**Hand-over after the visit: benchtop low-speed centrifuge**

The customer supplies small medical and veterinary practices. Staff there spin blood and urine samples between patients and need a simple benchtop centrifuge. It sits in the middle of the market: cost matters, but the machine must feel safe. They expect 3,000 a year.

**Samples**
- Six capped tubes at once, either 15 ml conical (17 x 120 mm) or 13 x 75 mm blood tubes.
- At least 1,500 g at the tip of the 15 ml tubes and 1,200 g at the tip of the short ones.
- Adjustable down to 50 g, and at full speed within 30 s.
- Ten-minute runs back to back, in rooms up to 35 °C.

**Place**
- At most 310 mm wide, 400 mm deep and 250 mm high when shut.
- Wall cupboards hang 550 mm above the bench, and there is 100 mm free behind the machine. The lid must open and stay open within that.
- At most 7 kg, so that one person can move it.
- Mains 100 to 240 V through a standard IEC 60320 C14 inlet.

**Safety**
- IEC 61010-2-020 applies, including containment of a burst rotor.
- The lid stays locked while anything turns, also in a power cut. Staff must still be able to get samples out without power.
- A 100 N pull on the shut lid's front edge must not open it. A 50 N push on the open lid's edge, with the machine held, must not break it.
- Staff will sometimes forget a tube. The machine must not jump about.

**Cleaning**
- A full set of broken tubes, 90 ml, must not reach the electrics.
- Whatever holds the tubes is autoclaved at 121 °C. The rest is wiped with 70% ethanol. The rotating part comes out with one common tool at most.

The maker is a plastics moulder with a small metal shop. It has no drawing press and does no welding, and assembly is by hand at benches.

The designer's answer:

## What the tubes ask of the rotor

Field at the tip is 1.118 × 10⁻⁶ × radius (mm) × rpm². I put the cap tops on a 32 mm radius and lean the tubes 35° from the shaft. A 120 mm tube then has its tip at 32 + 120 sin 35° = 101 mm. At 4,000 rpm that gives 1,800 g. The short tube's tip sits 76 mm down the same axis, at 76 mm radius, and gets 1,350 g.

The load cases:

- **One tube missing.** 0.024 kg × 0.065 m × (419 rad/s)² = 274 N, turning 67 times a second. The machine weighs 59 N.
- **Burst.** With the loaded rotor's inertia estimated at 0.0025 kg m², ½ × 0.0025 × 419² = 220 J.
- **Pull on the shut lid.** 100 N at 277 mm from the hinge is 108 N at a lock 256 mm from it.
- **Push on the open lid.** 50 N × 0.277 m = 13.9 N m, or 6.9 N m per hinge.

## Fitting it under 250 mm and inside 310 mm

| Choice | Taken | Rejected | Why it loses |
|---|---|---|---|
| Tube carriage | fixed, 35° | swing-out | tips at 32 + 120 = 152 mm sweep 304 mm before any clearance or wall |
| | | fixed, 25° | tip at 83 mm gives 1,480 g |
| | | fixed, 45° | 16 mm more radius makes the machine 307 mm wide, at the very limit, for field that nobody asked for |
| Motor position | up inside the rotor's skirt | below the tubes | even without spacers under it, a motor top at 102 mm, a 3 mm bowl floor and 4 mm of clearance lift the sleeve tips from 74 to 109 mm: 254 mm high |
| Motor fixing | four rubber mounts | bolted to the base | 274 N shakes a 59 N machine |
| Guard | moulded glass-filled nylon bowl | the same with a 2 mm steel ring | a ring 120 mm high adds 1.4 kg, making 7.4 kg |
| Lid lock | spring locks, solenoid releases | solenoid locks | a power cut frees the lid over a turning rotor |

## Letting the drive sway, but not far

On its mounts the drive should whirl near 400 rpm. The slowest useful setting, 50 g, is 670 rpm. The next whirl is estimated above 6,000 rpm, so the working range lies between the two.

While the drive passes the first whirl, a rubber boot on the motor limits the sway. It meets the bowl's collar after 3.5 mm, and the nearest sleeve tip is 7.7 mm from the bowl. An accelerometer on the motor plate lets the controller cut the drive on imbalance.

A 60 W motor gives 60 / 419 = 0.14 N m. Run-up takes 0.0025 × 419 / 0.14 = 7.5 s before air drag.

The rotor's aluminium hub sits on a 60° cone on the shaft, which centres it at any angle and does not stick. An M6 nut at 2 N m clamps with about 1,670 N. At a friction of 0.1 the cone carries 0.1 × 1,670 × 0.0062 / 0.5 = 2 N m, far above the motor's torque. The nut has a 13 mm hexagon and a round grip, whose knurl isn't in the model yet.

## A lid that stays shut, then stays open

A steel striker under the lid drops through a slot in the deck, and a pivoting catch enters its window. The pull runs through the catch's pivot, so pulling harder does not open it. The solenoid pushes the catch's tail 6 mm. The drive board lets it do so only after a second without pulses from the motor's Hall sensors. Without power, a pin through a hole in the housing's side pushes the solenoid's plunger instead.

The lid switch and a second switch, worked by the catch, are in series in the motor drivers' supply. The motor runs only with the lid down and the hook home.

The lid opens 105°, past centre, so its own weight holds it. It then stands 475 mm high and reaches about 65 mm behind the rear wall. Two torsion springs give 0.77 N m at the closed lid, against about 0.66 N m of lid weight.

The open lid rests on shoulders 7 to 9 mm behind the hinge pins. Each takes 6.9 N m / 8 mm = 860 N. Steel leaves tie the pins to the lid.

## Air through, liquid not

Air enters through slots in the base, passes the motor, rises through the bowl's collar and leaves by a duct in the lid. The collar stands 55 mm above the bowl's floor, and 90 ml lies there about 3 mm deep. The boot's brim roofs the gap round the motor. A 4 mm kerb guards the striker's slot, and a sloping hood covers the power supply below it.

## Pieces for 3,000 a year

| Pieces | Material | Process | What it asks |
|---|---|---|---|
| Housing, deck, lid, liner, console | ABS V0 | injection moulding | walls of 2 to 3 mm, draft, thin ribs |
| Bowl, hinge blocks | PA6-GF30 (bowl V0) | injection moulding | cored sections, straight pull |
| Rotor | PA6-GF30 | injection moulding, bored, balanced | middle gate, shut-offs in the slanted mouths |
| Sleeves, adapters | PP medical | injection moulding | polished cores with very little draft |
| Port | PC | injection moulding | gate on the hidden flange |
| Gasket, boot; feet | EPDM; NBR | compression moulding | blunt lips |
| Base, lock frame | galvanised steel | laser, brake | bend reliefs, clinched nuts instead of welds |
| Striker, catch, hinge leaves | stainless 304 | laser, brake | same 2 mm thickness as all the sheet |
| Motor plate, drip hood | aluminium 5052 | laser; hood also bent | same 2 mm |
| Hub; nut; pivot bush | aluminium 6061; stainless 303; brass | turning; hub drilled and tapped, nut milled | hub's cone and bore in one chucking |
| Springs | spring steel | coiling | index of 5 or more |
| Overlay; console seal | PET; foam | steel-rule die | plain outlines |
| Drive, key and sensor boards | FR4 | etched, placed, soldered | wide power tracks |

Bought: brushless motor with its shaft end made to order, 24 V supply, C14 inlet with rocker, fuse holder, rubber mounts, solenoid, microswitches, display and keys.

## Two halves that meet last

1. Clinch nuts, studs and standoffs into the base. Fit feet, inlet, fuse holder, supply with its hood, and drive board.
2. Build the motor on its plate and mounts, and nut it to the base. Wire the lower half, then add bowl, boot, rotor and nut.
3. Separately, screw the deck with its gasket into the housing, then the lock built on the bench.
4. Build the lid with its hinge blocks. Screw it on standing open, with the springs slack. Add the console.
5. Plug in the cables from the lock and the console, lower the top half onto the base's four lugs and fit four side screws.

## Check against the brief

| Target | Verdict |
|---|---|
| Six tubes of either size | Met: holes 17.2 to 17.5 mm; adapters 13.3 to 13.9 mm |
| 1,500 g and 1,200 g | Met: 1,800 g and 1,350 g |
| Down to 50 g; a forgotten tube | To be tested: the whirl speeds are estimates |
| Full speed in 30 s | To be tested: 7.5 s without air drag |
| Back-to-back runs at 35 °C | To be tested |
| 310 x 400 x 250 mm | Met: 275 over the screw heads, 362 over the rocker, 219 |
| Open lid under 550 mm, within 100 mm behind | Met: 475 and about 65 mm |
| 7 kg | Met: 6 kg |
| Mains and C14 inlet | Met: C14 inlet, and a 24 V supply with a 100 to 240 V input |
| Locked while turning, openable without power | Not met: in a power cut the spring locks and a pin releases, but the pin also works while the rotor turns. The manual release must not free the lid until the rotor has stopped; the run-down has to be measured. The standstill timer is to be tested |
| 100 N on the shut lid | To be tested: the striker sees 108 × 10 / 9.3 = 116 MPa at its first screw hole, which 304 carries; the ABS screw bosses need a pull test |
| 50 N on the open lid | To be tested: shoulders flush with the rear wall would take 930 N on about 26 mm², which is 36 MPa and near the yield of ABS. They stand about 0.7 mm proud of it and bear on about 56 mm²: 860 / 56 = 15 MPa |
| Burst containment | To be tested: the nylon bowl is unproven at 220 J. A 1 mm steel ring, 0.7 kg, is the fallback |
| Rest of IEC 61010-2-020 | Not shown: the design has to be assessed clause by clause before release |
| 90 ml spill | Met for liquid at rest; spray at speed to be tested |
| Autoclave, wiping, one tool | Autoclave and tool met: sleeves and adapters are PP and lift out; one 13 mm socket. Wiping to be tested: 70% ethanol can craze ABS and PC under stress, so both grades have to be proven on moulded, assembled parts before release. Bleach must be kept off the aluminium hub |
| Middle-market cost | Not costed |

The chamber is not aerosol-tight and has no drain, in exchange for air cooling and a closed bowl floor. I accept the missing drain. But the cooling air would carry mist from a broken blood tube into the room, so each sleeve needs a sealing cap that can be autoclaved. It has to pass over a tube cap 22 mm wide, or an adapter's flange 23 mm wide, and still seal on the sleeve's 20.5 mm neck. Its seal and its room under the lid have to be tested, and it adds to the cost.

## Run-down and blood mist

The model that follows has neither of these two changes yet: it still shows the push pin and open sleeves. Both hold up its release.

design.py (build123d, millimetres) builds the pieces and their assembly, and ends with product, the parts list, where each made piece names the folder of its shop programs. Its other words: bodies: what moves as one, the first standing still; joins: how the copies of a body hold; joints: a tree, each at 0 in the pose drawn; after: joints that move first; holds_by: the pair that keeps a setting, or hand, or load; stops: copies that meet at the end of a range; followers: pushed along until they touch; springs: their two ends; order: each copy with the way it comes from, and how far; show: about six seconds of the product at work; comes_out: pulls right out; beside: lies by the product; tube: a soft hose that may be pinched shut; bends: pressed aside as the other moves; yearly: how many are made in a year; spec: the ratings, loads, sizes and flows of such a product; harnesses: wires and cables with their ends, holds and runs, cut to length. Part 1 of 2:

FILE: design.py
"""Benchtop centrifuge, 6 x 15 ml at 4000 rpm. The rotor turns about z; hinges at -y, console at +y."""
from functools import cache
from math import cos, degrees, radians, sin, tan

from build123d import *


# Housing and deck
WIDTH, REAR, CORNER, WALL, DRAFT = 270, -135, 26, 3, 2
FRONT, SLOPE_Y, SLOPE, SLOPE_EDGE = 225, 158, 50, 6  # sloping front
BOTTOM, LEDGE, DECK, RIM = 22, 186, 189, 195
CEILING = LEDGE - WALL
SEAM_BEND = [(108, RIM), (118, RIM), (119, DECK + 0.5), (124.5, DECK)]  # the seam drops round the rear corners
PLAY, RIB, BOSS_D, PILOT, CLEAR_ST, CLOSE_M3, CLEAR_M3, CLEAR_M4 = 0.3, 1.5, 7, 2.9, 4, 3.2, 3.4, 4.5
CORNER_SCREW = (100, 130)  # the deck screw's head nests in the liner screw's cup
DECK_SCREWS = [(s * x, y) for x, y in ((51.5, -115), CORNER_SCREW) for s in (-1, 1)]
RECESS_D, RECESS, DECK_GATE_X = 10, 1.2, 50
WELL_R, MOUTH_R, LIP_BEND = 121, 116, 0.8  # openings in housing and deck, and the gasket's squeeze
SIDE_SCREW_Y, SIDE_SCREW_Z = (-65, 165), 33
KERB_H, GUSSET_X, GUSSET_Y, GUSSET_H = 4, 16, -100, 22  # kerb round the striker's slot, and ribs under each hinge

# Lid and hinges
LID_FRONT, LID_TOP, LID_EDGE, LID_WALL, LID_GAP = 157, 216.5, 18, 2.5, 1.6
VENTS, VENT_W, VENT_PITCH, VENT_Y, VENT_Z = 10, 2, 4.1, -122, 202.3
PORT_D, PORT_PROUD, PORT_FLANGE = 33.5, 2.2, 39
HINGE_X, HINGE_Y, HINGE_Z, LID_OPEN = 89, -120.5, 204, 105
BLOCK_X0, BLOCK_X1, KNUCKLE_W, KNUCKLE_R, KNUCKLE_WALL, POCKET_W = 60, 119, 29.6, 6.5, 1.7, 30.4
SLIT_X, SLIT_W, SLIT_Z, KNUCKLE_STEP = -8.5, 2.6, 205.5, 0.8
BLOCK_FRONT, SWEEP_R, PIN_D, PIN_L, KNUCKLE_CHEEK = -102, 11.8, 5, 50, 3.5
LEAF_X, LEAF_Y, LEAF_WEB, LEAF_TOP, LEAF_ARM = 20, 11, 12, 9.7, (-5, 73)  # from the pin's middle
BLOCK_SCREWS = [(x, -108) for x in (-9, 9)]  # from the knuckle's middle
WIRE, COIL_R, COIL_PITCH, COILS, LID_LEG, BLOCK_LEG, WOUND = 1.5, 3.75, 1.6, 10.25, 28, 15, 110
LINER_Z, LINER_T, CUP, SADDLE_X, RIB_TOP = 191.6, 2, 8, 22, 199.6
LINER_SCREWS = [(s * x, y) for x, y in ((HINGE_X - 8, -88), (HINGE_X + 8, -88), CORNER_SCREW) for s in (-1, 1)]

# Base
SHEET, BEND_R, BASE_Z, CLINCH_HOLE, CLINCH_M3 = 2, 2, 20, 5.4, 4.2
FOOT_D, NECK_D, CONE_H = 48, 26.5, 9.5
FEET = [(s * 96.5, y) for y in (-104, 190) for s in (-1, 1)]
INLET_X, INLET_Y, INLET_Z, INLET_W, INLET_H = -83, -130.4, 37.4, 50, 24.6
SOCKET_X, ROCKER_X, ROCKER_TILT = -8.2, 14, 9
INLET_CUT, TAB_W, TAB_TOP = (47, 20), 64, 53
BASE_REAR, BASE_FRONT, RAIL_Y, RAIL_H = -129, 220, (-78, 178), 17
LUG_Y, LUG_W, AIR_SLOT = (-88, 188), 12, (40, 3)  # the housing stands on four lugs
SUPPLY, SUPPLY_HOLES = Location((-40, 150, BOTTOM), -90), GridLocations(105, 77, 2, 2).locations
HOOD_SCREWS = [SUPPLY * Pos(x, 48.5, 15) * Rot(-90, 0, 0) for x in (-52, 22)]  # in the supply's side
HOOD_W, HOOD_H, HOOD_Y, HOOD_FALL = 106, 42, (104, 118, 215), 4
HOOD = Pos(HOOD_SCREWS[0].position.X - BEND_R, 0, BOTTOM + 2 + HOOD_H) * Rot(180, HOOD_FALL, 0) * Pos(0, 0, -BEND_R - SHEET)
FUSE, FUSE_D, FUSE_FLATS = Location((-116, -64, BOTTOM), 110), 12.7, 12
BASE_STUDS = [Pos(x, y, BASE_Z) for x, y in ((-52, -62), (-112, 96), (68, -108))]  # earth for inlet, supply and motor
DRIVE, DRIVE_SIZE, BOARD_T = Pos(70, 165, BASE_Z + 8), (104, 96), 1.6
DRIVE_HOLES = GridLocations(DRIVE_SIZE[0] - 10, DRIVE_SIZE[1] - 10, 2, 2).locations
TIE_BARS = [(-114, -5), (-114, 35), (40, 70), (62, 70)]

# Drive, rotor and bowl
# On its mounts the drive whirls near 400 rpm, under the lowest set speed; with the short motor high in the rotor, the next whirl lies above 6000
MOUNT_H, MOUNTS, MOTOR_HOLES = 20, PolarLocations(21, 4, 45).locations, PolarLocations(20, 4).locations
PLATE_D, PLATE_Z, PILLAR_H = 76, BOTTOM + MOUNT_H, 30
MOTOR_D, MOTOR_L, MOTOR_Z, MOTOR_BOSS = 57, 56, PLATE_Z + SHEET + PILLAR_H, 25
MOTOR_TOP, BOOT_R, BOOT_BRIM, BOOT_WALL, BOOT_FREE = MOTOR_Z + MOTOR_L, 45, 122, 2, 0.95
PLATE_STUD, SENSOR = Pos(0, -31, PLATE_Z), Pos(36, 0, PLATE_Z + SHEET - 8) * Rot(180, 0, -90)
SENSOR_SIZE, SENSOR_HOLES, SENSOR_NETS = (30, 20), [Pos(x, -5) for x in (-10.5, 10.5)], ["+3V3", "SCL", "GND", "SDA"]
SHAFT_D, SHAFT_PLAY, SHAFT_END, CONE_D, CONE_Z, CONE_ANGLE = 10, 0.03, 158, 16, 141, 30
HUB_Z, ROTOR_Z, HUB_TOP, FLANGE_D, SPIGOT_D, SPIGOT_TIGHT = 137, 145, 165, 44, 22, 0.04
KNOB_D, WAIST_D, WAIST_Z, HUB_HOLES = 21, 17, (151, 162), PolarLocations(17, 4, 45).locations
NUT_D, NUT_H, NUT_GRIP, NUT_FLATS, NUT_THREAD, NUT_DRILL, NUT_TURNS = 24, 15, 8, 13, 9, 11.5, 7
PLACES, LEAN, CAP_R, CAP_Z, RPM = 6, 35, 32, 175, 4000
TUBE_L, TUBE_CONE, SHORT_FLOOR, ADAPTER_MOUTH, SLEEVE_MOUTH, SLEEVE_COLLAR = 120, 98, 76, 6, 14, 20  # down from the cap's top
SEAT, PROP_END, CRADLE_END, SKIRT_END = 22.5, 46, 96, 102  # likewise
SLEEVE_R, SOCKET_R, SKIRT, ROTOR_WALL, CRADLE_W = 10.25, 10.4, 11.3, 4.5, 14
BOWL_R, BOWL_Z, BOWL_TOP, COLLAR_R, COLLAR_TOP = 117, 60, 182.3, 35, 118
LEGS = GridLocations(170, 70, 2, 2).locations

# Lock: x across, y up from the catch's pivot, z forward from the frame's back
LOCK_Y, PIVOT_Z, HOOK, TAIL, STROKE, OVERTRAVEL = 133, 136, 28, 30, 6, 1
LOCK = Plane((0, LOCK_Y, PIVOT_Z), (-1, 0, 0), (0, 1, 0)).location
CATCH_EDGE, FRAME_EDGE, PUSH_Z, EAR_H = 11, -18, SHEET + 16.8, 22
PIVOT_D, BUSH_D, BUSH_BORE, BUSH_L, BUSH_HEAD = 8, 7.8, 4.2, 2.4, (14, 1.5)
TAB_X = CATCH_EDGE + BEND_R + SHEET
SOLENOID, SOLENOID_HOLES = Pos(TAB_X + 38 - STROKE, -TAIL, SHEET), GridLocations(28, 0, 2, 1).locations
PLUNGER_END, SPRING_SEAT = TAB_X + 82, FRAME_EDGE - BEND_R
SPRING_D, SPRING_WIRE, SPRING_L = 6, 0.5, TAB_X - SHEET - SPRING_SEAT
STRIKER_Y, STRIKER_W, STRIKER_BAR = LOCK_Y + 2.5, 18, 5
STRIKER_SCREWS, LOCK_SCREWS = [(x, STRIKER_Y) for x in (10, 21)], [(x, LOCK_Y + 12.5) for x in (-10.5, 10.5)]
SWITCH, SWITCH_HOLES = Pos(35.5, HOOK - STRIKER_BAR - 10.7) * Rot(0, 180, 0), [Pos(-11.1, 5.15), Pos(11.1, -5.15)]
LEVER_AT, LEVER_FREE, LEVER_SWING, LEVER_DOWN = (-11.5, 8.2, 5.15), 6.9, 6.8, 5
CATCH_BACK, FLAG_Y, SWITCH_T = -8, (11, 20), 10.3  # a flag on the catch presses the second switch only while the hook is home
CATCH_SWITCH = Plane((-21.9, 7.5, SHEET + SWITCH_T), (0, 1, 0), (0, 0, -1)).location
LOCK_TIE = (6, -TAIL - 13)

# Console: x across, y up the slope, z out of it
SLOPE_PLANE = Plane((0, SLOPE_Y, DECK), (-1, 0, 0), (0, sin(radians(SLOPE)), cos(radians(SLOPE))))
CONSOLE = SLOPE_PLANE.location * Pos(0, -47)
CONSOLE_SIZE, CONSOLE_CORNER, CONSOLE_H, CONSOLE_WALL, OVERLAY_T, KEY_HOLE, KEY_H = (168, 70), 9, 13, 2.5, 0.18, 14, 15
SEAL_W, SEAL_T, SEAL_GAP = 3.5, 1.5, 1
CONSOLE_SCREWS, KEYS = GridLocations(152, 54, 2, 2).locations, GridLocations(102, 16, 2, 3).locations
PANEL_SIZE, PANEL_Z, PANEL_HOLES = (136, 52), CONSOLE_H - KEY_H - 0.1, GridLocations(127, 42, 2, 2).locations
RIBBON_X, RIBBON = 32, ["+5V", "GND", "KEYS", "GND", "RS", "E", "D4", "D5", "D6", "D7"]
OVERLAY_SIZE, OVERLAY_CORNER = (158, 60), 4
DISPLAY_PIN_1, DISPLAY_HOLES, SPACER_H = (-32, 15.5), GridLocations(75, 31, 2, 2).locations, 3

UP, DOWN = (Align.CENTER, Align.CENTER, Align.MIN), (Align.CENTER, Align.CENTER, Align.MAX)
CUT, KEEP = Mode.SUBTRACT, Mode.INTERSECT
HINGES = [Pos(s * HINGE_X, HINGE_Y, HINGE_Z) for s in (-1, 1)]
TUBE_PLACES = [Rot(0, 0, 360 / PLACES * k) * Pos(CAP_R, 0, CAP_Z) * Rot(0, -LEAN, 0) for k in range(PLACES)]
FLIP, ALONG_X = Rot(180, 0, 0), Rot(0, 90, 0)
ADAPTER_PLACES = TUBE_PLACES[::3] + TUBE_PLACES[2::3]
SET_ASIDE = [Pos(x, FRONT + 25, -ADAPTER_MOUTH) * FLIP for x in (-20, 20)]  # the two adapters that made room for 15 ml tubes


def turned(*profile, rounds=()):
    """A solid of revolution from (radius, z) corners; rounds lists (corner number, radius)."""
    with BuildPart() as body:
        with BuildSketch(Plane.XZ) as section:
            Polygon(*profile, align=None)
            for k, radius in rounds:
                fillet(section.vertices().sort_by_distance((*profile[k], 0))[0], radius)
        revolve(axis=Axis.Z)
    return body.part


def pad(x0, x1, y0, y1, z0, z1, taper=0.0, corner=0.0):
    """A block that rises or hangs from z0 to z1 and narrows by its taper."""
    with BuildPart() as body:
        with BuildSketch(Plane(((x0 + x1) / 2, (y0 + y1) / 2, z0))) as plan:
            Rectangle(abs(x1 - x0), abs(y1 - y0))
            if corner:
                fillet(plan.vertices(), corner)
        extrude(amount=z1 - z0)
        if taper:
            draft(body.faces().filter_by(Plane.XY, reverse=True), Plane((0, 0, z0), z_dir=(0, 0, z1 - z0)), taper)
    return body.part


def boss(d, z0, z1, taper=0.5):
    """A round post or core pin, d across at z0."""
    return turned((0, z0), (d / 2, z0), (d / 2 - abs(z1 - z0) * tan(radians(taper)), z1), (0, z1))


def flange(width, length, angle=90):
    """A bend and its straight leg, rising from a sheet edge that lies on the y axis and looks toward +x."""
    with BuildPart() as body:
        with BuildSketch(Plane.YZ):
            Rectangle(width, SHEET, align=(Align.CENTER, Align.MIN))
        revolve(axis=Axis((0, 0, SHEET + BEND_R), (0, -1, 0)), revolution_arc=angle)
        with Locations(Pos(0, 0, SHEET + BEND_R) * Rot(0, -angle, 0) * Pos(length / 2, 0, -BEND_R)):
            Box(length, width, SHEET, align=DOWN)
    return body.part


def lean_in(z):
    return (z - BOTTOM) * tan(radians(DRAFT))


def case(z0, z1, inset=0.0, front=LID_FRONT + lean_in(DECK), taper=DRAFT):
    """The drafted plan that housing, deck and lid share."""
    s = inset + lean_in(z0)
    return pad(s - WIDTH / 2, WIDTH / 2 - s, REAR + s, front - s, z0, z1, taper, CORNER - s)


def under_seam():
    with BuildPart() as body:
        with BuildSketch(Plane.XZ.offset(-HINGE_Y - 10)):
            with BuildLine():
                Bezier(*SEAM_BEND)
                Polyline(SEAM_BEND[-1], (SEAM_BEND[-1][0], 0), (0, 0), (0, RIM), SEAM_BEND[0])
            make_face()
            mirror(about=Plane.YZ)
        extrude(amount=30)
        Box(2 * WIDTH, 2 * WIDTH, DECK, align=UP)
    return body.part


@cache
def hull(inset=0.0):
    """The housing's outside, or the room that lies inset behind it."""
    with BuildPart() as body:
        add(case(BOTTOM - inset, LEDGE - inset if inset else RIM + 1, inset, FRONT))
        add(under_seam(), mode=KEEP)
        split(bisect_by=SLOPE_PLANE.offset(-inset), keep=Keep.BOTTOM)
        fillet(body.faces().filter_by(SLOPE_PLANE)[0].edges(), SLOPE_EDGE - inset)
        with Locations(Pos(0, HINGE_Y, HINGE_Z) * ALONG_X):
            Cylinder(SWEEP_R, WIDTH, mode=CUT)  # the lid's rear edge swings through here
    return body.part


def striker_slot(wall=0.0):
    """The slot, or with a wall the kerb that keeps spills out of it."""
    return pad(-2.5 - wall, 2.5 + wall, STRIKER_Y - 10 - wall, STRIKER_Y + 14.5 + wall, DECK + KERB_H, DECK if wall else CEILING - 1, -1 if wall else 1, 1 + wall)


def bowl_guide():
    """A fin with a lead-in that centres the bowl's rim under the mouth."""
    top, low, deep = CEILING + WALL / 2, BOWL_TOP - 9, 10.5
    with BuildPart() as guide:
        with BuildSketch(Plane.XZ):
            Polygon((0, top), (0.1, low + 5), (2.5, low), (deep, low), (deep, top), align=None)
        extrude(amount=WALL, both=True)
        add(pad(-1, deep, -1, 1, top, low, 0.5), mode=KEEP)
    return guide.part


def block_seat(side, play):
    return pad(side * (BLOCK_X0 - play), side * (BLOCK_X1 + play), REAR, BLOCK_FRONT + play, LEDGE, RIM + 1, -0.5 if play else 0.5)


SIDE_SCREWS = [Pos(s * (WIDTH / 2 - lean_in(SIDE_SCREW_Z)), y, SIDE_SCREW_Z) * Rot(0, s * (90 - DRAFT), 0) for s in (-1, 1) for y in SIDE_SCREW_Y]
RELEASE_HOLE = LOCK * Pos(WIDTH / 2 - lean_in(PIVOT_Z - TAIL), -TAIL, PUSH_Z)


def make_housing(drilled=True):
    with BuildPart() as housing:
        add(hull())
        add([hull(WALL), case(LEDGE, RIM + 1, WALL, taper=-1)], mode=CUT)
        add([block_seat(s, PLAY / 2) for s in (-1, 1)], mode=CUT)
        span = WIDTH / 2 - lean_in(LEDGE) - 1
        add(pad(-span, span, WELL_R + 0.5, WELL_R + 2.5, CEILING + 1, CEILING - 17, 0.5))  # carries the lock's pull to the side walls
        for s in (-1, 1):  # a box of ribs leads each hinge's pull into the rear and side walls
            add(pad(s * (HINGE_X - GUSSET_X), s * span, GUSSET_Y - 1.9, GUSSET_Y, CEILING + 1, CEILING - GUSSET_H, 0.5))
            with Locations((s * HINGE_X, 0)), GridLocations(GUSSET_X, 0, 3, 1):
                add(pad(-0.95, 0.95, REAR + lean_in(LEDGE) + 1, GUSSET_Y, CEILING + 1, CEILING - GUSSET_H, 0.5))
        with Locations(DECK_SCREWS):
            add(boss(BOSS_D, CEILING + 1, CEILING - 9))
            add(boss(PILOT, LEDGE, CEILING - 9), mode=CUT)
        with Locations((0, 0, CEILING)):
            Cylinder(WELL_R, WALL, align=UP, mode=CUT)
            with Locations([(s * HINGE_X + x, y) for s in (-1, 1) for x, y in BLOCK_SCREWS]):
                Cylinder(CLEAR_ST / 2, WALL, align=UP, mode=CUT)
            with Locations(LOCK_SCREWS):
                Cylinder(CLEAR_M4 / 2 + PLAY, WALL, align=UP, mode=CUT)
        with PolarLocations(BOWL_R + PLAY, 6):
            add(bowl_guide())
        add(striker_slot(), mode=CUT)
        add(pad(DECK_GATE_X - 7, DECK_GATE_X + 7, LID_FRONT - 7.5, LID_FRONT - WALL - 0.1, LEDGE, LEDGE - 0.7, 2), mode=CUT)  # clears the deck's gate scar
        notch = INLET_W / 2 + 1
        add(pad(INLET_X - notch, INLET_X + notch, REAR - 5, REAR + 10, BOTTOM - 1, INLET_Z + INLET_H / 2 + 0.7, 1), mode=CUT)
        with Locations([Pos(p.position) * ALONG_X for p in (*SIDE_SCREWS, RELEASE_HOLE)]):
            Cylinder(CLEAR_M4 / 2 + PLAY, 3 * WALL, mode=CUT)
        with BuildSketch(CONSOLE):
            RectangleRounded(PANEL_SIZE[0] + 3, PANEL_SIZE[1] + 3, 3)
            if drilled:
                with Locations(CONSOLE_SCREWS):
                    Circle(CLEAR_ST / 2)
        extrude(amount=WALL + 1, both=True, mode=CUT)
    return housing.part


def make_deck():
    with BuildPart() as deck:
        add([case(LEDGE, DECK, WALL + PLAY), striker_slot(RIB)])
        add([block_seat(s, 2 * PLAY) for s in (-1, 1)] + [striker_slot()], mode=CUT)
        add([pad(s * BLOCK_X1, s * WIDTH, REAR, BLOCK_FRONT + 2 * PLAY, LEDGE, DECK, -0.5) for s in (-1, 1)], mode=CUT)
        with Locations((0, 0, DECK)):
            Hole(MOUTH_R)
            with Locations(DECK_SCREWS):
                CounterBoreHole((CLEAR_ST + PLAY) / 2, RECESS_D / 2, RECESS)
            with Locations(LOCK_SCREWS):
                Hole(CLEAR_M4 / 2 + PLAY)
    return deck.part


def knuckle_room():
    """The spring's room, open below, about the hinge's middle."""
    r, half = KNUCKLE_R - KNUCKLE_WALL, KNUCKLE_W / 2 - KNUCKLE_CHEEK
    with BuildPart() as room:
        with BuildSketch(Plane.YZ):
            Circle(r)
            with Locations((0, LEDGE - HINGE_Z - 1)):
                Trapezoid(2 * r + 0.4, HINGE_Z - LEDGE + 1, 89.5, align=(Align.CENTER, Align.MIN))
        extrude(amount=half, both=True)
        add(pad(-half, half, -10, 10, LEDGE - HINGE_Z - 1, 10, 0.5), mode=KEEP)
    return room.part


def slit():
    return pad(SLIT_X - SLIT_W / 2, SLIT_X + SLIT_W / 2, -10, 10, SLIT_Z - HINGE_Z, 10, -1)


def hinge_block(side):
    back, foot, half = REAR + lean_in(RIM) - HINGE_Y - 0.9, LEDGE - HINGE_Z, KNUCKLE_W / 2
    with BuildPart() as knuckle:
        with BuildSketch(Plane.YZ) as section:  # the shoulder behind the barrel, proud of the rear wall, stops the open lid
            Circle(KNUCKLE_R)
            Polygon((-KNUCKLE_R - 0.5, foot), (0, foot), (0, KNUCKLE_STEP), (-KNUCKLE_R - 0.25, KNUCKLE_STEP), align=None)
            Polygon((back, foot), (KNUCKLE_R + 0.3, foot), (KNUCKLE_R, 0), (0, 0), (back + 0.3, (back + 0.3) * tan(radians(LID_OPEN - 90))), align=None)
            fillet(section.vertices().sort_by_distance((back, -2, 0))[0], 0.6)
        extrude(amount=half + 1, both=True)
        add(pad(-half, half, -20, 20, foot, 10, 0.5), mode=KEEP)
    with BuildPart() as block:
        add(hull())
        add(block_seat(side, 0), mode=KEEP)
        add(case(DECK, RIM + 1, WALL, taper=-1), mode=CUT)
        with Locations([(side * HINGE_X + x, y) for x, y in BLOCK_SCREWS]):
            add([boss(BOSS_D + 0.5, LEDGE + 1, LEDGE + 13), pad(-1, 1, -7, 0, LEDGE + 1, LEDGE + 12, 0.5)])
            add(boss(PILOT + 0.2, LEDGE, LEDGE + 11), mode=CUT)
        with Locations(HINGES[side > 0]):
            add(knuckle.part)
            add([knuckle_room(), slit()], mode=CUT)
            Cylinder(PIN_D / 2 + 0.1, PIN_L, rotation=(0, 90, 0), mode=CUT)
    return block.part


def make_left_hinge_block():
    return hinge_block(-1)


def make_right_hinge_block():
    return hinge_block(1)


SPRING_START = (SLIT_X + COILS * COIL_PITCH, -COIL_R, -BLOCK_LEG)
SPRING_BACK = 0.45  # the coil lies back against pin and knuckle wall


def make_hinge_spring():
    with BuildPart() as spring:
        with BuildLine() as path:
            coil = add(Plane((SPRING_START[0], 0, 0), (0, -1, 0), (-1, 0, 0)) * Edge.make_helix(COIL_PITCH, COILS * COIL_PITCH, COIL_R)).edges()[0]
            for end, out, length in ((0, Vector(0, 0, -1), BLOCK_LEG), (1, Vector(0, 1, 0), LID_LEG)):
                heading = (coil % end) * (2 * end - 1)
                ease = TangentArc(coil @ end, coil @ end + (heading + out) / 10, tangent=heading)
                Line(ease @ 1, ease @ 1 + out * (length - 0.2))
        with BuildSketch(Plane(path.wire() @ 0, z_dir=path.wire() % 0)):
            Circle(WIRE / 2)
        sweep(path=path.wire(), is_frenet=True)
    return spring.part


@cache
def dome(inset=0.0):
    """The lid's outside, or the room that lies inset behind it."""
    with BuildPart() as body:
        add(case(DECK - inset, LID_TOP - inset, inset))
        fillet(body.edges().group_by(Axis.Z)[-1], LID_EDGE - inset)
    return body.part


def lid_openings():
    """Vent slots and hinge pockets."""
    vent = pad(-VENT_W / 2, VENT_W / 2, REAR, VENT_Y, VENT_Z, LID_TOP, -0.5)
    pocket = pad(-POCKET_W / 2, POCKET_W / 2, -15, 0, -15, 15)
    return [p * vent for p in GridLocations(VENT_PITCH, 0, VENTS, 1).local_locations] + [p * pocket for p in HINGES]


def pin_seat():
    """Clear of the pin's rear side, so that the leaf takes its pull."""
    with BuildPart() as seat:
        with BuildSketch(Plane.YZ), Locations((-PLAY, 0)):
            SlotCenterToCenter(2 * PLAY, PIN_D + 0.1)
        extrude(amount=PIN_L / 2, both=True)
    return seat.part


def make_hinge_leaf():
    """Ties the pin to the lid when that leans on its stop: the web lies between two ribs, the arms on the liner."""
    bend = BEND_R + SHEET
    edge, low = LEAF_X - bend, HINGE_Z + LEAF_TOP - RIB_TOP
    with BuildPart() as leaf:
        add(pad(-edge, edge, LEAF_Y, LEAF_Y + LEAF_WEB, 0, SHEET))
        with Locations((0, LEAF_Y + LEAF_WEB / 2)), PolarLocations(edge, 2):
            add(flange(LEAF_WEB, low - bend))
        with BuildSketch(Plane.YZ.offset(LEAF_X - SHEET), Plane.YZ.offset(-LEAF_X)) as arm:
            Polygon((LEAF_ARM[0], bend), (LEAF_ARM[1], bend), (LEAF_ARM[1], low), (LEAF_ARM[0], low), align=None)
            fillet(arm.vertices().sort_by_distance((0, 0, 0))[0], 8.6)  # follows the lid's rounded edge
            with Locations((0, LEAF_TOP)):
                Circle(PIN_D / 2 + 0.1, mode=CUT)
        extrude(amount=SHEET)
    return leaf.part


def make_lid():
    half, low, leg, fin = POCKET_W / 2, -PIN_D, LEAF_Y + LEAF_WEB + 0.2, LEAF_TOP - 2 * SHEET
    with BuildPart() as lid:
        with Locations(HINGES):
            for s in (-1, 1):  # cheeks that straddle the pin, and ribs at its ends
                add(pad(s * half, s * (half + LID_WALL), -15, LEAF_Y, 15, low, 0.5))
                add(pad(s * (PIN_L / 2 + 0.1), s * (PIN_L / 2 + 0.3 + RIB), -15, 5, 15, -3, 0.5))
            add([pad(-half - 1, half + 1, *span, 15, fin, 0.5) for span in ((-1, 3), (LEAF_Y - 2, LEAF_Y))])
            with GridLocations(3.8, 0, 7, 1):  # fins lead the stop's thrust from the pocket's edge to the leaf
                add(pad(-0.8, 0.8, -1, LEAF_Y - 1, 15, fin, 0.5))
            add(pad(-half, half, leg, leg + RIB, 15, COIL_R + WIRE / 2, 0.5))  # the spring's leg bears here
            add([pad(-half - 4, half + 4, -PIN_D / 2 - 0.15 - 2 * PLAY, PIN_D / 2 + 0.15, low, 0, 0.5), pin_seat()], mode=CUT)
        with Locations(LINER_SCREWS + STRIKER_SCREWS):
            add(boss(BOSS_D, LID_TOP, LINER_Z + LINER_T + CUP))
            add(boss(PILOT, LINER_Z + LINER_T + CUP, LID_TOP - LID_WALL), mode=CUT)
        add(dome(LID_WALL / 2), mode=KEEP)
        add(dome() - dome(LID_WALL) - Pos(0, 0, LID_GAP) * under_seam())
        add(lid_openings() + [boss(PORT_D + PLAY, LID_TOP - LID_WALL, LID_TOP, 0)], mode=CUT)
        with Locations(HINGES):
            Cylinder(KNUCKLE_R + 0.5, POCKET_W, rotation=(0, 90, 0), mode=CUT)
    return lid.part


def make_port():
    r, under, top = PORT_D / 2, LID_TOP - LID_WALL, LID_TOP + PORT_PROUD
    return turned((0, top), (r - 0.1, top), (r, under), (PORT_FLANGE / 2, under), (PORT_FLANGE / 2, under - 2), (r - 2.6, under - 2),
                  (r - 2.8, top - 2.7), (0, top - 2.7), rounds=[(1, 0.4), (6, 0.5)])


def under_liner(rise=0.0):
    """All that lies under the liner's lower face, or under a skin so far above it."""
    z, apron = LINER_Z + rise, HINGE_Y + 1.5 + rise / 3
    with BuildPart() as body:
        with BuildSketch(Plane.YZ):
            Polygon((-WIDTH, 0), (WIDTH, 0), (WIDTH, z), (apron, z), (apron - 6, z + 5), (-WIDTH, z + 5), align=None)
        extrude(amount=WIDTH, both=True)
        with Locations(LINER_SCREWS):
            add(boss(9 + 2 * rise, z - 1, z + CUP, 2))
        add(pad(-17 - rise, 29 + rise, STRIKER_Y - 13.5 - rise, LID_FRONT + 5, z - 1, z + CUP, 4, 1.5 + rise))
    return body.part


def make_liner():
    port, half = LID_TOP - LID_WALL - 2, POCKET_W / 2
    with BuildPart() as liner:
        add(under_liner(LINER_T))
        add(boss(PORT_FLANGE - 3, LINER_Z, port, 1))
        with GridLocations(48, 0, 2, 1):  # air duct to the vent slots
            add([pad(-0.9, 0.9, REAR, -69, LINER_Z, LID_TOP, 0.5), pad(-0.7, 0.7, -70, 112, LINER_Z, RIB_TOP, 0.5)])
        add(pad(-24, 24, -71, -69.2, LINER_Z, LID_TOP, 0.5))
        with Locations([(0, y) for y in (-50, 40, 111)]):
            add(pad(-120, 120, -0.7, 0.7, LINER_Z, RIB_TOP, 0.5))
        with Locations([(s * HINGE_X + x, 0) for s in (-1, 1) for x in (-SADDLE_X, SADDLE_X)]):  # saddles under the pins
            add([pad(-1.2, 1.2, REAR, 40, LINER_Z, HINGE_Z - 1, 0.5), pad(-1.2, 1.2, HINGE_Y + 3.5, -30, LINER_Z, HINGE_Z + 6, 0.5),
                 pad(-0.7, 0.7, 40, 111, LINER_Z, RIB_TOP, 0.5)])
        add(under_liner(), mode=CUT)
        add(dome(LID_WALL + 0.4), mode=KEEP)
        add(boss(PORT_FLANGE - 7, LINER_Z, port, 1), mode=CUT)
        with Locations(HINGES):
            add([pad(-half - 0.5, half + 0.5, -15, 19, -15, 15), pin_seat()], mode=CUT)
        with BuildSketch(Plane.XY.offset(LINER_Z)):
            with Locations(LINER_SCREWS + STRIKER_SCREWS):
                Circle(CLEAR_ST / 2 + 0.1)
            with Locations((0, -88)), GridLocations(8, 0, 5, 1):
                SlotOverall(24, 4, rotation=90)
        extrude(amount=LINER_T + CUP, mode=CUT)
    return liner.part


def make_striker():
    reach = LINER_Z + CUP - PIVOT_Z - HOOK
    with BuildPart() as striker:
        with BuildSketch():
            Rectangle(24, STRIKER_W, align=(Align.MAX, Align.CENTER))
            with Locations([(BEND_R + SHEET / 2 - x, 0) for x, _ in STRIKER_SCREWS]):
                Circle(CLEAR_ST / 2, mode=CUT)
        extrude(amount=SHEET)
        add(flange(STRIKER_W, reach + STRIKER_BAR - BEND_R - SHEET))
        fillet(striker.edges().filter_by(Axis.X).group_by(Axis.Z)[-1], 1.5)
        with BuildSketch(Plane.YZ), Locations((0, reach - 5)):
            RectangleRounded(8, 10, 1)
        extrude(amount=10, mode=CUT)
    return striker.part


def make_catch():
    with BuildPart() as catch:
        with BuildSketch() as plan:
            Polygon((CATCH_EDGE, -TAIL - 7), (CATCH_EDGE, HOOK + 10), (4.5, HOOK + 10), (-2.5, HOOK + 1.5), (-2.5, HOOK), (3, HOOK),
                    (3, FLAG_Y[1]), (CATCH_BACK, FLAG_Y[1]), (CATCH_BACK, -5), (1, 7 - TAIL), (1, -TAIL - 7), align=None)
            fillet(plan.vertices().filter_by(lambda v: v.Y > -TAIL and v.X > CATCH_BACK + 1), 0.8)
            Circle(PIVOT_D / 2, mode=CUT)
        extrude(amount=SHEET)
        with Locations((CATCH_EDGE, -TAIL)):
            add(flange(14, EAR_H - 3))
        with Locations(Location((CATCH_BACK, sum(FLAG_Y) / 2, 0), 180)):
            add(flange(FLAG_Y[1] - FLAG_Y[0], 7))
    return catch.part


def make_lock_frame():
    top, end, low = CEILING - PIVOT_Z - BEND_R - SHEET, PLUNGER_END - BEND_R, -TAIL - 20
    with BuildPart() as frame:
        with BuildSketch():
            Polygon((FRAME_EDGE, -TAIL - 10), (-3, low), (end, low), (end, 16 - TAIL), (54, 25), (-FRAME_EDGE, 25), (-FRAME_EDGE, top), (FRAME_EDGE, top),
                    (FRAME_EDGE, 25), (-33, 25), (-33, -12), (FRAME_EDGE, -12), align=None)
            with Locations((0, HOOK - STRIKER_BAR - OVERTRAVEL)):  # guides the striker and stops it
                RectangleRounded(5, top, 0.3, align=(Align.CENTER, Align.MIN), mode=CUT)
            Circle(CLINCH_HOLE / 2, mode=CUT)
            with Locations(LOCK_TIE), GridLocations(7, 0, 2, 1):
                Rectangle(3, 6, mode=CUT)  # bar for a cable tie
        extrude(amount=SHEET)
        with Locations((end, -TAIL)):  # stops the plunger, and leaves its end free for a release pin
            add(flange(16, PUSH_Z - 7))
        with Locations(Location((FRAME_EDGE, -TAIL, 0), 180)):
            add(flange(16, EAR_H))
        with Locations([Location((s * (2.5 - FRAME_EDGE) / 2, top, 0), 90) for s in (-1, 1)]):
            add(flange(-FRAME_EDGE - 2.5, 16))
        with Locations(Pos(0, -TAIL, PUSH_Z) * ALONG_X):
            Hole(2)  # for the spring's guide
        with Locations([Pos(x, top, y - LOCK_Y) * Rot(90, 0, 0) for x, y in LOCK_SCREWS]):
            Hole(CLINCH_HOLE / 2)
        with Locations([SOLENOID * p for p in SOLENOID_HOLES]):
            Hole(CLEAR_M4 / 2)
        with Locations([s * p for s in (SWITCH, CATCH_SWITCH) for p in SWITCH_HOLES]):
            Hole(CLINCH_M3 / 2)
    return frame.part


def make_pivot_bush():
    """Fitted with PTFE grease, as are the catch's hook and tail."""
    r, head, top = BUSH_D / 2, BUSH_HEAD[0] / 2, BUSH_L + BUSH_HEAD[1]
    return turned((BUSH_BORE / 2, 0), (r, 0), (r, BUSH_L), (head, BUSH_L), (head, top), (BUSH_BORE / 2, top))


def make_catch_spring():
    return ring(SPRING_D - 2 * SPRING_WIRE, SPRING_D, SPRING_L)


def make_base():
    bend = SHEET + BEND_R
    edge, tab = WIDTH / 2 - WALL - lean_in(BASE_Z + bend) - bend - PLAY, INLET_Y + bend
    with BuildPart() as base:
        with BuildSketch(Plane.XY.offset(BASE_Z)):
            with Locations((0, (BASE_REAR + BASE_FRONT) / 2)):
                RectangleRounded(2 * edge, BASE_FRONT - BASE_REAR, 13.5)
            with Locations([(0, y) for y in LUG_Y]):
                RectangleRounded(WIDTH - 1, LUG_W, 1.5)
            with Locations((INLET_X, tab)):
                Rectangle(TAB_W, 10, align=(Align.CENTER, Align.MAX), mode=CUT)
                with GridLocations(TAB_W + SHEET, 0, 2, 1):
                    SlotOverall(8, SHEET, rotation=90, mode=CUT)  # bend reliefs
            with Locations(FEET):
                Circle(CLEAR_M4 / 2, mode=CUT)
            with Locations(MOUNTS + LEGS):
                Circle(CLEAR_M4 / 2 + 0.25, mode=CUT)
            for places, d in (([SUPPLY * p for p in SUPPLY_HOLES], CLEAR_M3), ([DRIVE * p for p in DRIVE_HOLES], CLINCH_M3), (BASE_STUDS, 4)):
                with Locations([(p.position.X, p.position.Y) for p in places]):
                    Circle(d / 2, mode=CUT)
            with Locations((10, -75), (DRIVE.position.X, DRIVE.position.Y)), GridLocations(8, 0, 10, 1):
                SlotOverall(*AIR_SLOT, rotation=90, mode=CUT)  # air inlets
            with Locations((HOOD.position.X - HOOD_W, SUPPLY.position.Y)), GridLocations(6, 0, 3, 1):
                SlotOverall(*AIR_SLOT, rotation=90, mode=CUT)  # drains under the hood's edge
            with Locations(TIE_BARS), GridLocations(7, 0, 2, 1):
                Rectangle(3, 6, mode=CUT)
        extrude(amount=SHEET)
        with Locations([Location((s * edge, sum(RAIL_Y) / 2, BASE_Z), 90 - s * 90) for s in (-1, 1)]):
            add(flange(RAIL_Y[1] - RAIL_Y[0], RAIL_H, 90 + DRAFT))
        with Locations(Location((INLET_X, tab, BASE_Z), -90)):
            add(flange(TAB_W, TAB_TOP - BASE_Z - bend))
        top = base.faces().sort_by(Axis.Z)[-1]
        chamfer(top.edges().filter_by(Axis.Y), 3.5, 25, reference=top)  # clears the housing's corner
        with Locations(INLET):
            Box(*INLET_CUT, 3 * SHEET, mode=CUT)
        with Locations(SIDE_SCREWS):
            Cylinder(CLINCH_HOLE / 2, 15, mode=CUT)
        add(FUSE * fuse_barrel(0.2), mode=CUT)
    return base.part


def make_drip_hood():
    """A roof over the supply: what gets through the striker's slot runs off it to the base's drains."""
    rear, wall, front = (-y for y in HOOD_Y)
    with BuildPart() as hood:
        with BuildSketch() as roof:
            Polygon((0, front), (0, wall), (-30, wall + 2), (-62, rear), (-HOOD_W, rear), (-HOOD_W, front), align=None)
            fillet(roof.vertices().group_by(Axis.X)[0], 3)
        extrude(amount=SHEET)
        with Locations((0, (wall + front) / 2)):
            add(flange(wall - front, HOOD_H, 90 + HOOD_FALL))
        with Locations([HOOD.inverse() * p for p in HOOD_SCREWS]):
            Cylinder(CLEAR_M3 / 2, 3 * SHEET, mode=CUT)
    return hood.part


def make_foot():
    rim, neck = FOOT_D / 2, NECK_D / 2
    with BuildPart() as foot:
        with Locations((0, 0, -BASE_Z)):
            add(turned((0, BASE_Z), (neck, BASE_Z), (neck, CONE_H), (rim, 1.5), (rim, 0), (rim - 2.5, 0), (neck - 3, CONE_H - 3), (0, CONE_H - 3), rounds=[(2, 0.8), (3, 1), (6, 6)]))
        add(make_foot_insert(solid=True), mode=CUT)
    return foot.part


def make_motor_plate():
    with BuildPart() as plate:
        Cylinder(PLATE_D / 2, SHEET, align=UP)
        Hole(8)
        with Locations(MOUNTS + MOTOR_HOLES):
            Hole(CLEAR_M4 / 2)
        with Locations((0, PLATE_STUD.position.Y)):
            Hole(2)
        with Locations([SENSOR * p for p in SENSOR_HOLES]):
            Hole(CLINCH_M3 / 2)
    return plate.part


def make_motor_boot():
    """Drawn free and stretched over the motor: its brim sheds liquid outside the bowl's collar and lets the air pass under it; its sleeve buffers a swaying drive."""
    eye, bore, low = BOOT_FREE * MOTOR_BOSS / 2, BOOT_FREE * MOTOR_D / 2, COLLAR_TOP - 8
    r = bore + 3
    return turned((eye, MOTOR_TOP), (bore, MOTOR_TOP), (bore, low), (r, low), (r, MOTOR_TOP - 0.5), (BOOT_R, BOOT_BRIM), (BOOT_R, BOOT_BRIM + BOOT_WALL),
                  (r, MOTOR_TOP + BOOT_WALL), (eye, MOTOR_TOP + BOOT_WALL), rounds=[(1, 2.7), (4, 0.8), (7, 5)])


def bowl_line(inset):
    """The bowl's section from rim to collar, so far inside its outer skin."""
    foot = BOWL_R - inset - (BOWL_TOP - BOWL_Z) * tan(radians(1))
    return [(BOWL_R - inset, BOWL_TOP), (foot, BOWL_Z + inset), (COLLAR_R + 10 + inset, BOWL_Z + inset), (COLLAR_R + inset, COLLAR_TOP)]


def make_bowl():
    with BuildPart() as bowl:
        add(turned(*bowl_line(0), *bowl_line(WALL)[::-1], rounds=[(1, 14), (2, 7), (5, 7 - WALL), (6, 14 - WALL)]))
        with Locations(LEGS):
            add(boss(10.6, BOWL_Z + 1, BOTTOM))
            for turn in (0, 90):
                add(pad(-7.5, 7.5, -1, 1, BOWL_Z + 1, BOTTOM + 10, 0.5), rotation=(0, 0, turn))
            add([boss(5, BOTTOM, BOTTOM + 9, 0), boss(5, BOTTOM + 9, BOWL_Z)], mode=CUT)
    return bowl.part


def make_gasket():
    """Its groove grips the deck's edge, the liner bends its lip, and its skirt hangs in the bowl and seals there on a bead at any height."""
    neck, skirt, outer, root, under = MOUTH_R - 2.5, MOUTH_R - 4.5, MOUTH_R + 3.5, MOUTH_R + 0.5, LEDGE - 1.2
    bead, lip, nip = BOWL_TOP - 5, LINER_Z + LIP_BEND, 0.2
    return turned((skirt, bead - 4), (skirt + 0.8, bead - 4), (BOWL_R - WALL + LIP_BEND, bead), (skirt + 1.5, bead + 2.5), (skirt + 1.5, under), (outer, under),
                  (outer, LEDGE + nip), (root, LEDGE + nip), (root, DECK - nip), (outer, DECK - nip), (outer, DECK + 1.2),
                  (neck + 0.5, DECK + 1.2), (neck, DECK), (neck - 4.8, lip), (neck - 5.2, lip - 0.6), (skirt, DECK))


def slant(down, out):
    """Radius and height of a point so far down a tube's axis and so far outward of it."""
    a = radians(LEAN)
    return CAP_R + down * sin(a) + out * cos(a), CAP_Z - down * cos(a) + out * sin(a)


def rotor_line(inset, bore=SPIGOT_D):
    """The rotor's section from hub to hem, so far under its outer skin."""
    dish, floor, skirt = SEAT - 0.3 + inset, ROTOR_Z + ROTOR_WALL - inset, SKIRT + ROTOR_WALL - inset
    r, z = slant(dish, 0)
    return [(bore / 2, floor), (r - (z - floor) / tan(radians(LEAN)), floor), slant(dish, skirt), slant(SKIRT_END - inset * tan(radians(LEAN)), skirt)]


def make_rotor(bore=SPIGOT_D):
    """Each sleeve hangs by its collar; it leans on one rib at rest and on two under the skirt at speed."""
    root, tip, heel = slant(SEAT + 2, -SOCKET_R), slant(PROP_END, 0.3 - SOCKET_R), slant(CRADLE_END, SOCKET_R / 2)
    with BuildPart() as ribs:
        with BuildSketch(Plane.XZ):
            Polygon((FLANGE_D / 2 + 2, ROTOR_Z + 1), (tip[0] - 4, tip[1]), tip, (root[0] + 0.4, root[1]), align=None)
            Polygon(slant(SEAT + 2, SKIRT + 1), slant(SEAT + 15, SOCKET_R / 2), heel, slant(CRADLE_END, SKIRT + 1), align=None)
        extrude(amount=CRADLE_W, both=True)
        lean = Pos(CAP_R, 0, CAP_Z) * Rot(0, 90 - LEAN, 0)
        cradle = [lean * pad(SEAT, SKIRT_END, y - 1.2, y + 1.2, SKIRT + 2, 0, 1) for y in (-CRADLE_W / 2, CRADLE_W / 2)]
        add(pad(0, tip[0] + 1, -1.2, 1.2, root[1] + 1, tip[1], 0.5) + cradle, mode=KEEP)
    with BuildPart() as rotor:
        add(turned(*rotor_line(0, bore), *rotor_line(ROTOR_WALL, bore)[::-1], rounds=[(1, 2), (2, 1.5), (6, 5)]))
        with PolarLocations(0, PLACES):
            add(ribs.part)
        with Locations(TUBE_PLACES):
            add([boss(2 * SOCKET_R, -SEAT, -SKIRT_END, 0), boss(24, -SEAT, 2 - SEAT, -45)], mode=CUT)
        with Locations(HUB_HOLES):
            add(boss(CLEAR_M4, ROTOR_Z, ROTOR_Z + ROTOR_WALL, 0), mode=CUT)
    return rotor.part


def cone_r(z):
    """The seat that shaft and hub share: 60 degrees included, too steep to stick."""
    return SHAFT_D / 2 + (CONE_Z - z) * tan(radians(CONE_ANGLE))


def cone_z(r):
    return CONE_Z - (r - SHAFT_D / 2) / tan(radians(CONE_ANGLE))


HUB_LINE = [(KNOB_D / 2 - 0.5, HUB_TOP), (KNOB_D / 2, HUB_TOP - 0.5), (KNOB_D / 2, WAIST_Z[0]), ((SPIGOT_D + SPIGOT_TIGHT) / 2, WAIST_Z[0] - 1),
            ((SPIGOT_D + SPIGOT_TIGHT) / 2, ROTOR_Z), (FLANGE_D / 2 - 0.5, ROTOR_Z), (FLANGE_D / 2, ROTOR_Z - 0.5), (FLANGE_D / 2, HUB_Z + 0.5), (FLANGE_D / 2 - 0.5, HUB_Z)]


def make_hub():
    """Seats on the shaft's cone at any angle; its waisted neck is the rotor's handle."""
    with BuildPart() as hub:
        add(turned(*HUB_LINE, (cone_r(HUB_Z), HUB_Z), (SHAFT_D / 2, CONE_Z), (SHAFT_D / 2, HUB_TOP)))
        with Locations((0, 0, WAIST_Z[0])):
            add(ring(WAIST_D, FLANGE_D, WAIST_Z[1] - WAIST_Z[0]), mode=CUT)
        with Locations(HUB_HOLES):
            add(boss(4, HUB_Z, ROTOR_Z, 0), mode=CUT)  # M4
    return hub.part


NUT_LINE = [(NUT_FLATS / 2 + 0.3, NUT_H), (NUT_FLATS / 2 + 1.5, NUT_H - 1.2), (NUT_FLATS / 2 + 1.5, NUT_GRIP), (NUT_D / 2 - 0.5, NUT_GRIP),
            (NUT_D / 2, NUT_GRIP - 0.5), (NUT_D / 2, 1), (NUT_D / 2 - 1, 0)]


def make_rotor_nut():
    """Tapped M6, with a hexagon for a socket from above; a hub that lags the shaft tightens it."""
    with BuildPart() as nut:
        add(turned(*NUT_LINE, (3, 0), (3, NUT_THREAD), (2.5, NUT_THREAD), (2.5, NUT_DRILL), (0, NUT_DRILL + 1.5), (0, NUT_H)))
        with BuildSketch(Plane.XY.offset(NUT_GRIP)):
            Circle(NUT_D)
            RegularPolygon(NUT_FLATS / 2, 6, major_radius=False, mode=CUT)
        extrude(amount=NUT_H, mode=CUT)
    return nut.part


def make_sleeve():
    """Tube 15 hole, 17.5 to 17.2, with a cone that carries the tube's tip and a neck to lift it by."""
    return turned((0, -TUBE_L), (2.2, -TUBE_L), (8.6, -TUBE_CONE), (8.75, -SLEEVE_MOUTH - 0.8), (9.25, -SLEEVE_MOUTH), (SLEEVE_R, -SLEEVE_MOUTH), (SLEEVE_R + 0.1, -SLEEVE_COLLAR),
                  (11.8, -SLEEVE_COLLAR), (11.8, -SEAT), (SLEEVE_R, -SEAT), (SLEEVE_R - 0.15, -TUBE_CONE), (3.3, -TUBE_L - 1.5), (0, -TUBE_L - 1.5))


def make_adapter():
    """13x75 hole, 13.9 to 13.3; a flanged neck stands on the sleeve and clears the tube's cap."""
    top, seat = -ADAPTER_MOUTH, -SLEEVE_MOUTH
    return turned((0, -SHORT_FLOOR), (6.65, -SHORT_FLOOR), (6.95, seat + 0.5), (8.4, seat + 2), (8.6, top), (11.5, top), (11.5, top - 1.5), (10.1, top - 1.5), (10, seat),
                  (8.55, seat), (8, -SHORT_FLOOR - 1.4), (0, -SHORT_FLOOR - 1.4), rounds=[(1, 5.5), (10, 6.9)])


def pod(inset=0.0):
    x, y = (size / 2 - inset for size in CONSOLE_SIZE)
    with BuildPart() as body:
        add(pad(-x, x, -y, y, SEAL_GAP, CONSOLE_H - inset, 3, CONSOLE_CORNER - inset))
        fillet(body.edges().group_by(Axis.Z)[-1], 3.5 - inset)
    return body.part


def make_console():
    under = CONSOLE_H - CONSOLE_WALL
    with BuildPart() as console:
        add(pod())
        add(pod(CONSOLE_WALL), mode=CUT)
        for places, z in ((CONSOLE_SCREWS, 0), (PANEL_HOLES, PANEL_Z)):
            with Locations(places):
                add(boss(BOSS_D, under + 1, z))
                add(boss(PILOT, z, under), mode=CUT)
        with BuildSketch(Plane.XY.offset(under)):
            RectangleRounded(65, 17, 1)
            with Locations(KEYS):
                Circle(KEY_HOLE / 2)
        extrude(amount=CONSOLE_WALL, mode=CUT)
    return console.part


def make_overlay():
    """Unbroken film: the keys are pressed through it."""
    x, y = (size / 2 for size in OVERLAY_SIZE)
    return pad(-x, x, -y, y, 0, OVERLAY_T, corner=OVERLAY_CORNER)


def make_console_seal():
    """Closed-cell foam under the console's rim, squeezed by a third when the bosses seat."""
    with BuildPart() as seal:
        with BuildSketch():
            RectangleRounded(*CONSOLE_SIZE, CONSOLE_CORNER)
            offset(amount=-SEAL_W, mode=CUT)
        extrude(amount=SEAL_T)
    return seal.part


def board(size, holes, d):
    with BuildPart() as body:
        with BuildSketch():
            Rectangle(*size)
            with Locations(holes):
                Circle(d / 2, mode=CUT)
        extrude(amount=BOARD_T)
    return body.part


def make_drive_board():
    return board(DRIVE_SIZE, DRIVE_HOLES, CLOSE_M3)


def make_sensor_board():
    return board(SENSOR_SIZE, SENSOR_HOLES, CLOSE_M3)


def make_key_board():
    with BuildPart() as panel:
        add(board(PANEL_SIZE, PANEL_HOLES, CLEAR_ST))
        with Locations(DISPLAY_HOLES):
            Hole(1.25)
    return panel.part


INLET = Plane.XZ.offset(-INLET_Y).location * Pos(INLET_X, INLET_Z)
C14_PINS = {"L": (SOCKET_X + 7, 1.7), "N": (SOCKET_X - 7, 1.7), "E": (SOCKET_X, -2.3)}  # IEC 60320 C14: with earth down, line is on the right
LUG, TOOTHED, SPLIT, PLAIN = 0.8, 0.5, 0.9, 0.8  # a ring terminal, and M4 washers pressed flat
EARTH_STUDS = [*BASE_STUDS, PLATE_STUD]

COIL_AXIS, COIL_LEADS, SWITCH_BUTTON = Pos(0, 0, PUSH_Z - SHEET) * ALONG_X, (20.5, 38, 29), Location((6.3, 10.85, 5.15), (90, 0, 0))
ROCKER_TABS, FUSE_TABS = [(ROCKER_X, y) for y in (-4.5, 4.5)], [(x, 0, 30) for x in (-4, 4)]
SUPPLY_THREADS = SUPPLY_HOLES + [SUPPLY.inverse() * p * FLIP for p in HOOD_SCREWS]
SUPPLY_TERMINALS = [(56, -40.75 + 9.5 * k, 17) for k in range(7)]  # L, N, earth, two minus, two plus


def ring(bore, d, high):
    return turned((bore / 2, 0), (d / 2, 0), (d / 2, high), (bore / 2, high))


def screw(d, length):
    """M4: button head with a socket; M2, M3 and 3.5 tapping: pan head with a cross."""
    head, high, tip = {2: (4, 1.6, 0.25), 3: (5.6, 2.4, 0.35), 3.5: (6.6, 2.9, 1.4), 4: (7.6, 2.2, 0.45)}[d]
    with BuildPart() as body:
        add(turned((0, -length), (d / 2 - tip, -length), (d / 2, tip * (2 if d == 3.5 else 1) - length), (d / 2, 0), (head / 2, 0), (head / 2, high), (0, high),
                   rounds=[(5, high * (0.85 if d == 4 else 0.5))]))
        with BuildSketch(Plane.XY.offset(high)):
            if d == 4:
                RegularPolygon(1.25, 6, major_radius=False)
            else:
                Rectangle(0.9 * d, 0.2 * d)
                Rectangle(0.2 * d, 0.9 * d)
        extrude(amount=-0.6 * high, mode=CUT)
    return body.part


def hex_nut(d, flats, high, flange_d=0.0):
    with BuildPart() as nut:
        with BuildSketch():
            RegularPolygon(flats / 2, 6, major_radius=False)
            Circle(d / 2, mode=CUT)
        extrude(amount=high)
        if flange_d:
            add(ring(d, flange_d, 1))
    return nut.part


def clinch_nut(d, shank, body, high):
    return turned((d / 2, -0.9), (shank / 2, -0.9), (shank / 2, 0), (body / 2, 0), (body / 2, high), (d / 2, high))


def make_foot_insert(solid=False):
    with BuildPart() as insert:
        with BuildSketch(Plane.XY, Plane.XY.offset(-5.5)):
            RegularPolygon(5, 6, major_radius=False)
        extrude(amount=-2.5)
        Cylinder(3.2, 7, align=DOWN)
        if not solid:
            Cylinder(2, 6, align=DOWN, mode=CUT)
    return insert.part


def make_inlet():
    with BuildPart() as inlet:
        add(pad(-INLET_W / 2, INLET_W / 2, -INLET_H / 2, INLET_H / 2, 0, 3, corner=1.5))
        fillet(inlet.edges().group_by(Axis.Z)[-1], 0.6)
        Box(INLET_CUT[0] - 0.3, INLET_CUT[1] - 0.3, 18, align=DOWN)
        with BuildSketch(Plane.XZ):  # snaps behind the panel
            Polygon((INLET_CUT[0] / 2 - 0.5, -SHEET - 0.05), (INLET_CUT[0] / 2 - 0.5, -9), (INLET_CUT[0] / 2 + 0.7, -SHEET - 0.05), align=None)
            mirror(about=Plane.YZ)
        extrude(amount=4, both=True)
        with BuildSketch(Plane((SOCKET_X, -0.3, 3))) as socket:
            Polygon((12.2, 8.2), (-12.2, 8.2), (-12.2, -3.4), (-7.4, -8.2), (7.4, -8.2), (12.2, -3.4), align=None)
            fillet(socket.vertices(), 2)
        extrude(amount=-16.5, mode=CUT)
        with Locations([(*p, -22) for p in (*C14_PINS.values(), *ROCKER_TABS)]):
            Box(0.8, 4.8, 8)
        with Locations((ROCKER_X, 0, 3)):
            Box(16, 22, 2, mode=CUT)  # seam round the switch's bezel
            Box(15, 21, 2)
            Box(11.4, 16.4, 14, mode=CUT)
    return inlet.part


def make_inlet_pin(length=12):
    with BuildPart() as pin:
        Box(2, 4, length, align=UP)
        chamfer(pin.edges().group_by(Axis.Z)[-1], 0.4)
    return pin.part


def make_rocker():
    with BuildPart() as rocker:
        with BuildSketch(Plane.YZ):
            with BuildLine():
                ThreePointArc((-7.6, 3.6), (0, 2.6), (7.6, 3.6))
                Polyline((7.6, 3.6), (7.2, -3), (-7.2, -3), (-7.6, 3.6))
            make_face()
        extrude(amount=5.6, both=True)
    return rocker.part


def fuse_barrel(play=0.0):
    with BuildPart() as barrel:
        with BuildSketch(Plane.XY.offset(-SHEET)):
            Circle((FUSE_D + play) / 2)
            Rectangle(FUSE_FLATS + play, 2 * FUSE_D, mode=KEEP)
        extrude(amount=28)
    return barrel.part


def make_fuse_holder():
    """Snaps into the base from below, where a coin opens its cap."""
    with BuildPart() as holder:
        add([fuse_barrel(), boss(15.5, -SHEET, -SHEET - 2, 0), boss(11, -SHEET, -SHEET - 4, 0)])
        add(pad(-4, 4, -0.9, 0.9, -SHEET - 2.5, -SHEET - 4), mode=CUT)
        with BuildSketch(Plane.XZ):
            Polygon((FUSE_FLATS / 2 - 0.5, 0.05), (FUSE_FLATS / 2 + 0.7, 0.05), (FUSE_FLATS / 2 - 0.5, 8), align=None)
            mirror(about=Plane.YZ)
        extrude(amount=1.8, both=True)
        with Locations(FUSE_TABS):
            Box(0.8, 4.8, 8)
    return holder.part


def make_supply():
    with BuildPart() as supply:
        add([pad(-64.5, 47.5, -48.5, 48.5, 0, 30), pad(47.5, 64.5, -48.5, 48.5, 0, 4), pad(47.5, 62.5, -46, 22, 0, 17)])
        with Locations(SUPPLY_TERMINALS):
            Cylinder(3.3, 2.5, align=UP)
        with Locations((-8.5, 0, 30)), GridLocations(8, 0, 12, 1):
            Box(3, 76, 2, mode=CUT)
        with Locations(SUPPLY_THREADS):
            Cylinder(1.5, 3, align=UP, mode=CUT)
    return supply.part


def make_terminal_cover():
    with BuildPart() as cover:
        add([pad(47.5, 64.5, -46, 22, 28.3, 29.5), pad(63.3, 64.5, -46, 22, 22.5, 29.5)])
    return cover.part


def make_mount_plate():
    return turned((0, -10), (1.5, -10), (2, -9.5), (2, 0), (7.2, 0), (7.2, 1.5), (0, 1.5))


def make_mount_rubber():
    return boss(15, 1.5, MOUNT_H - 1.5, 0)
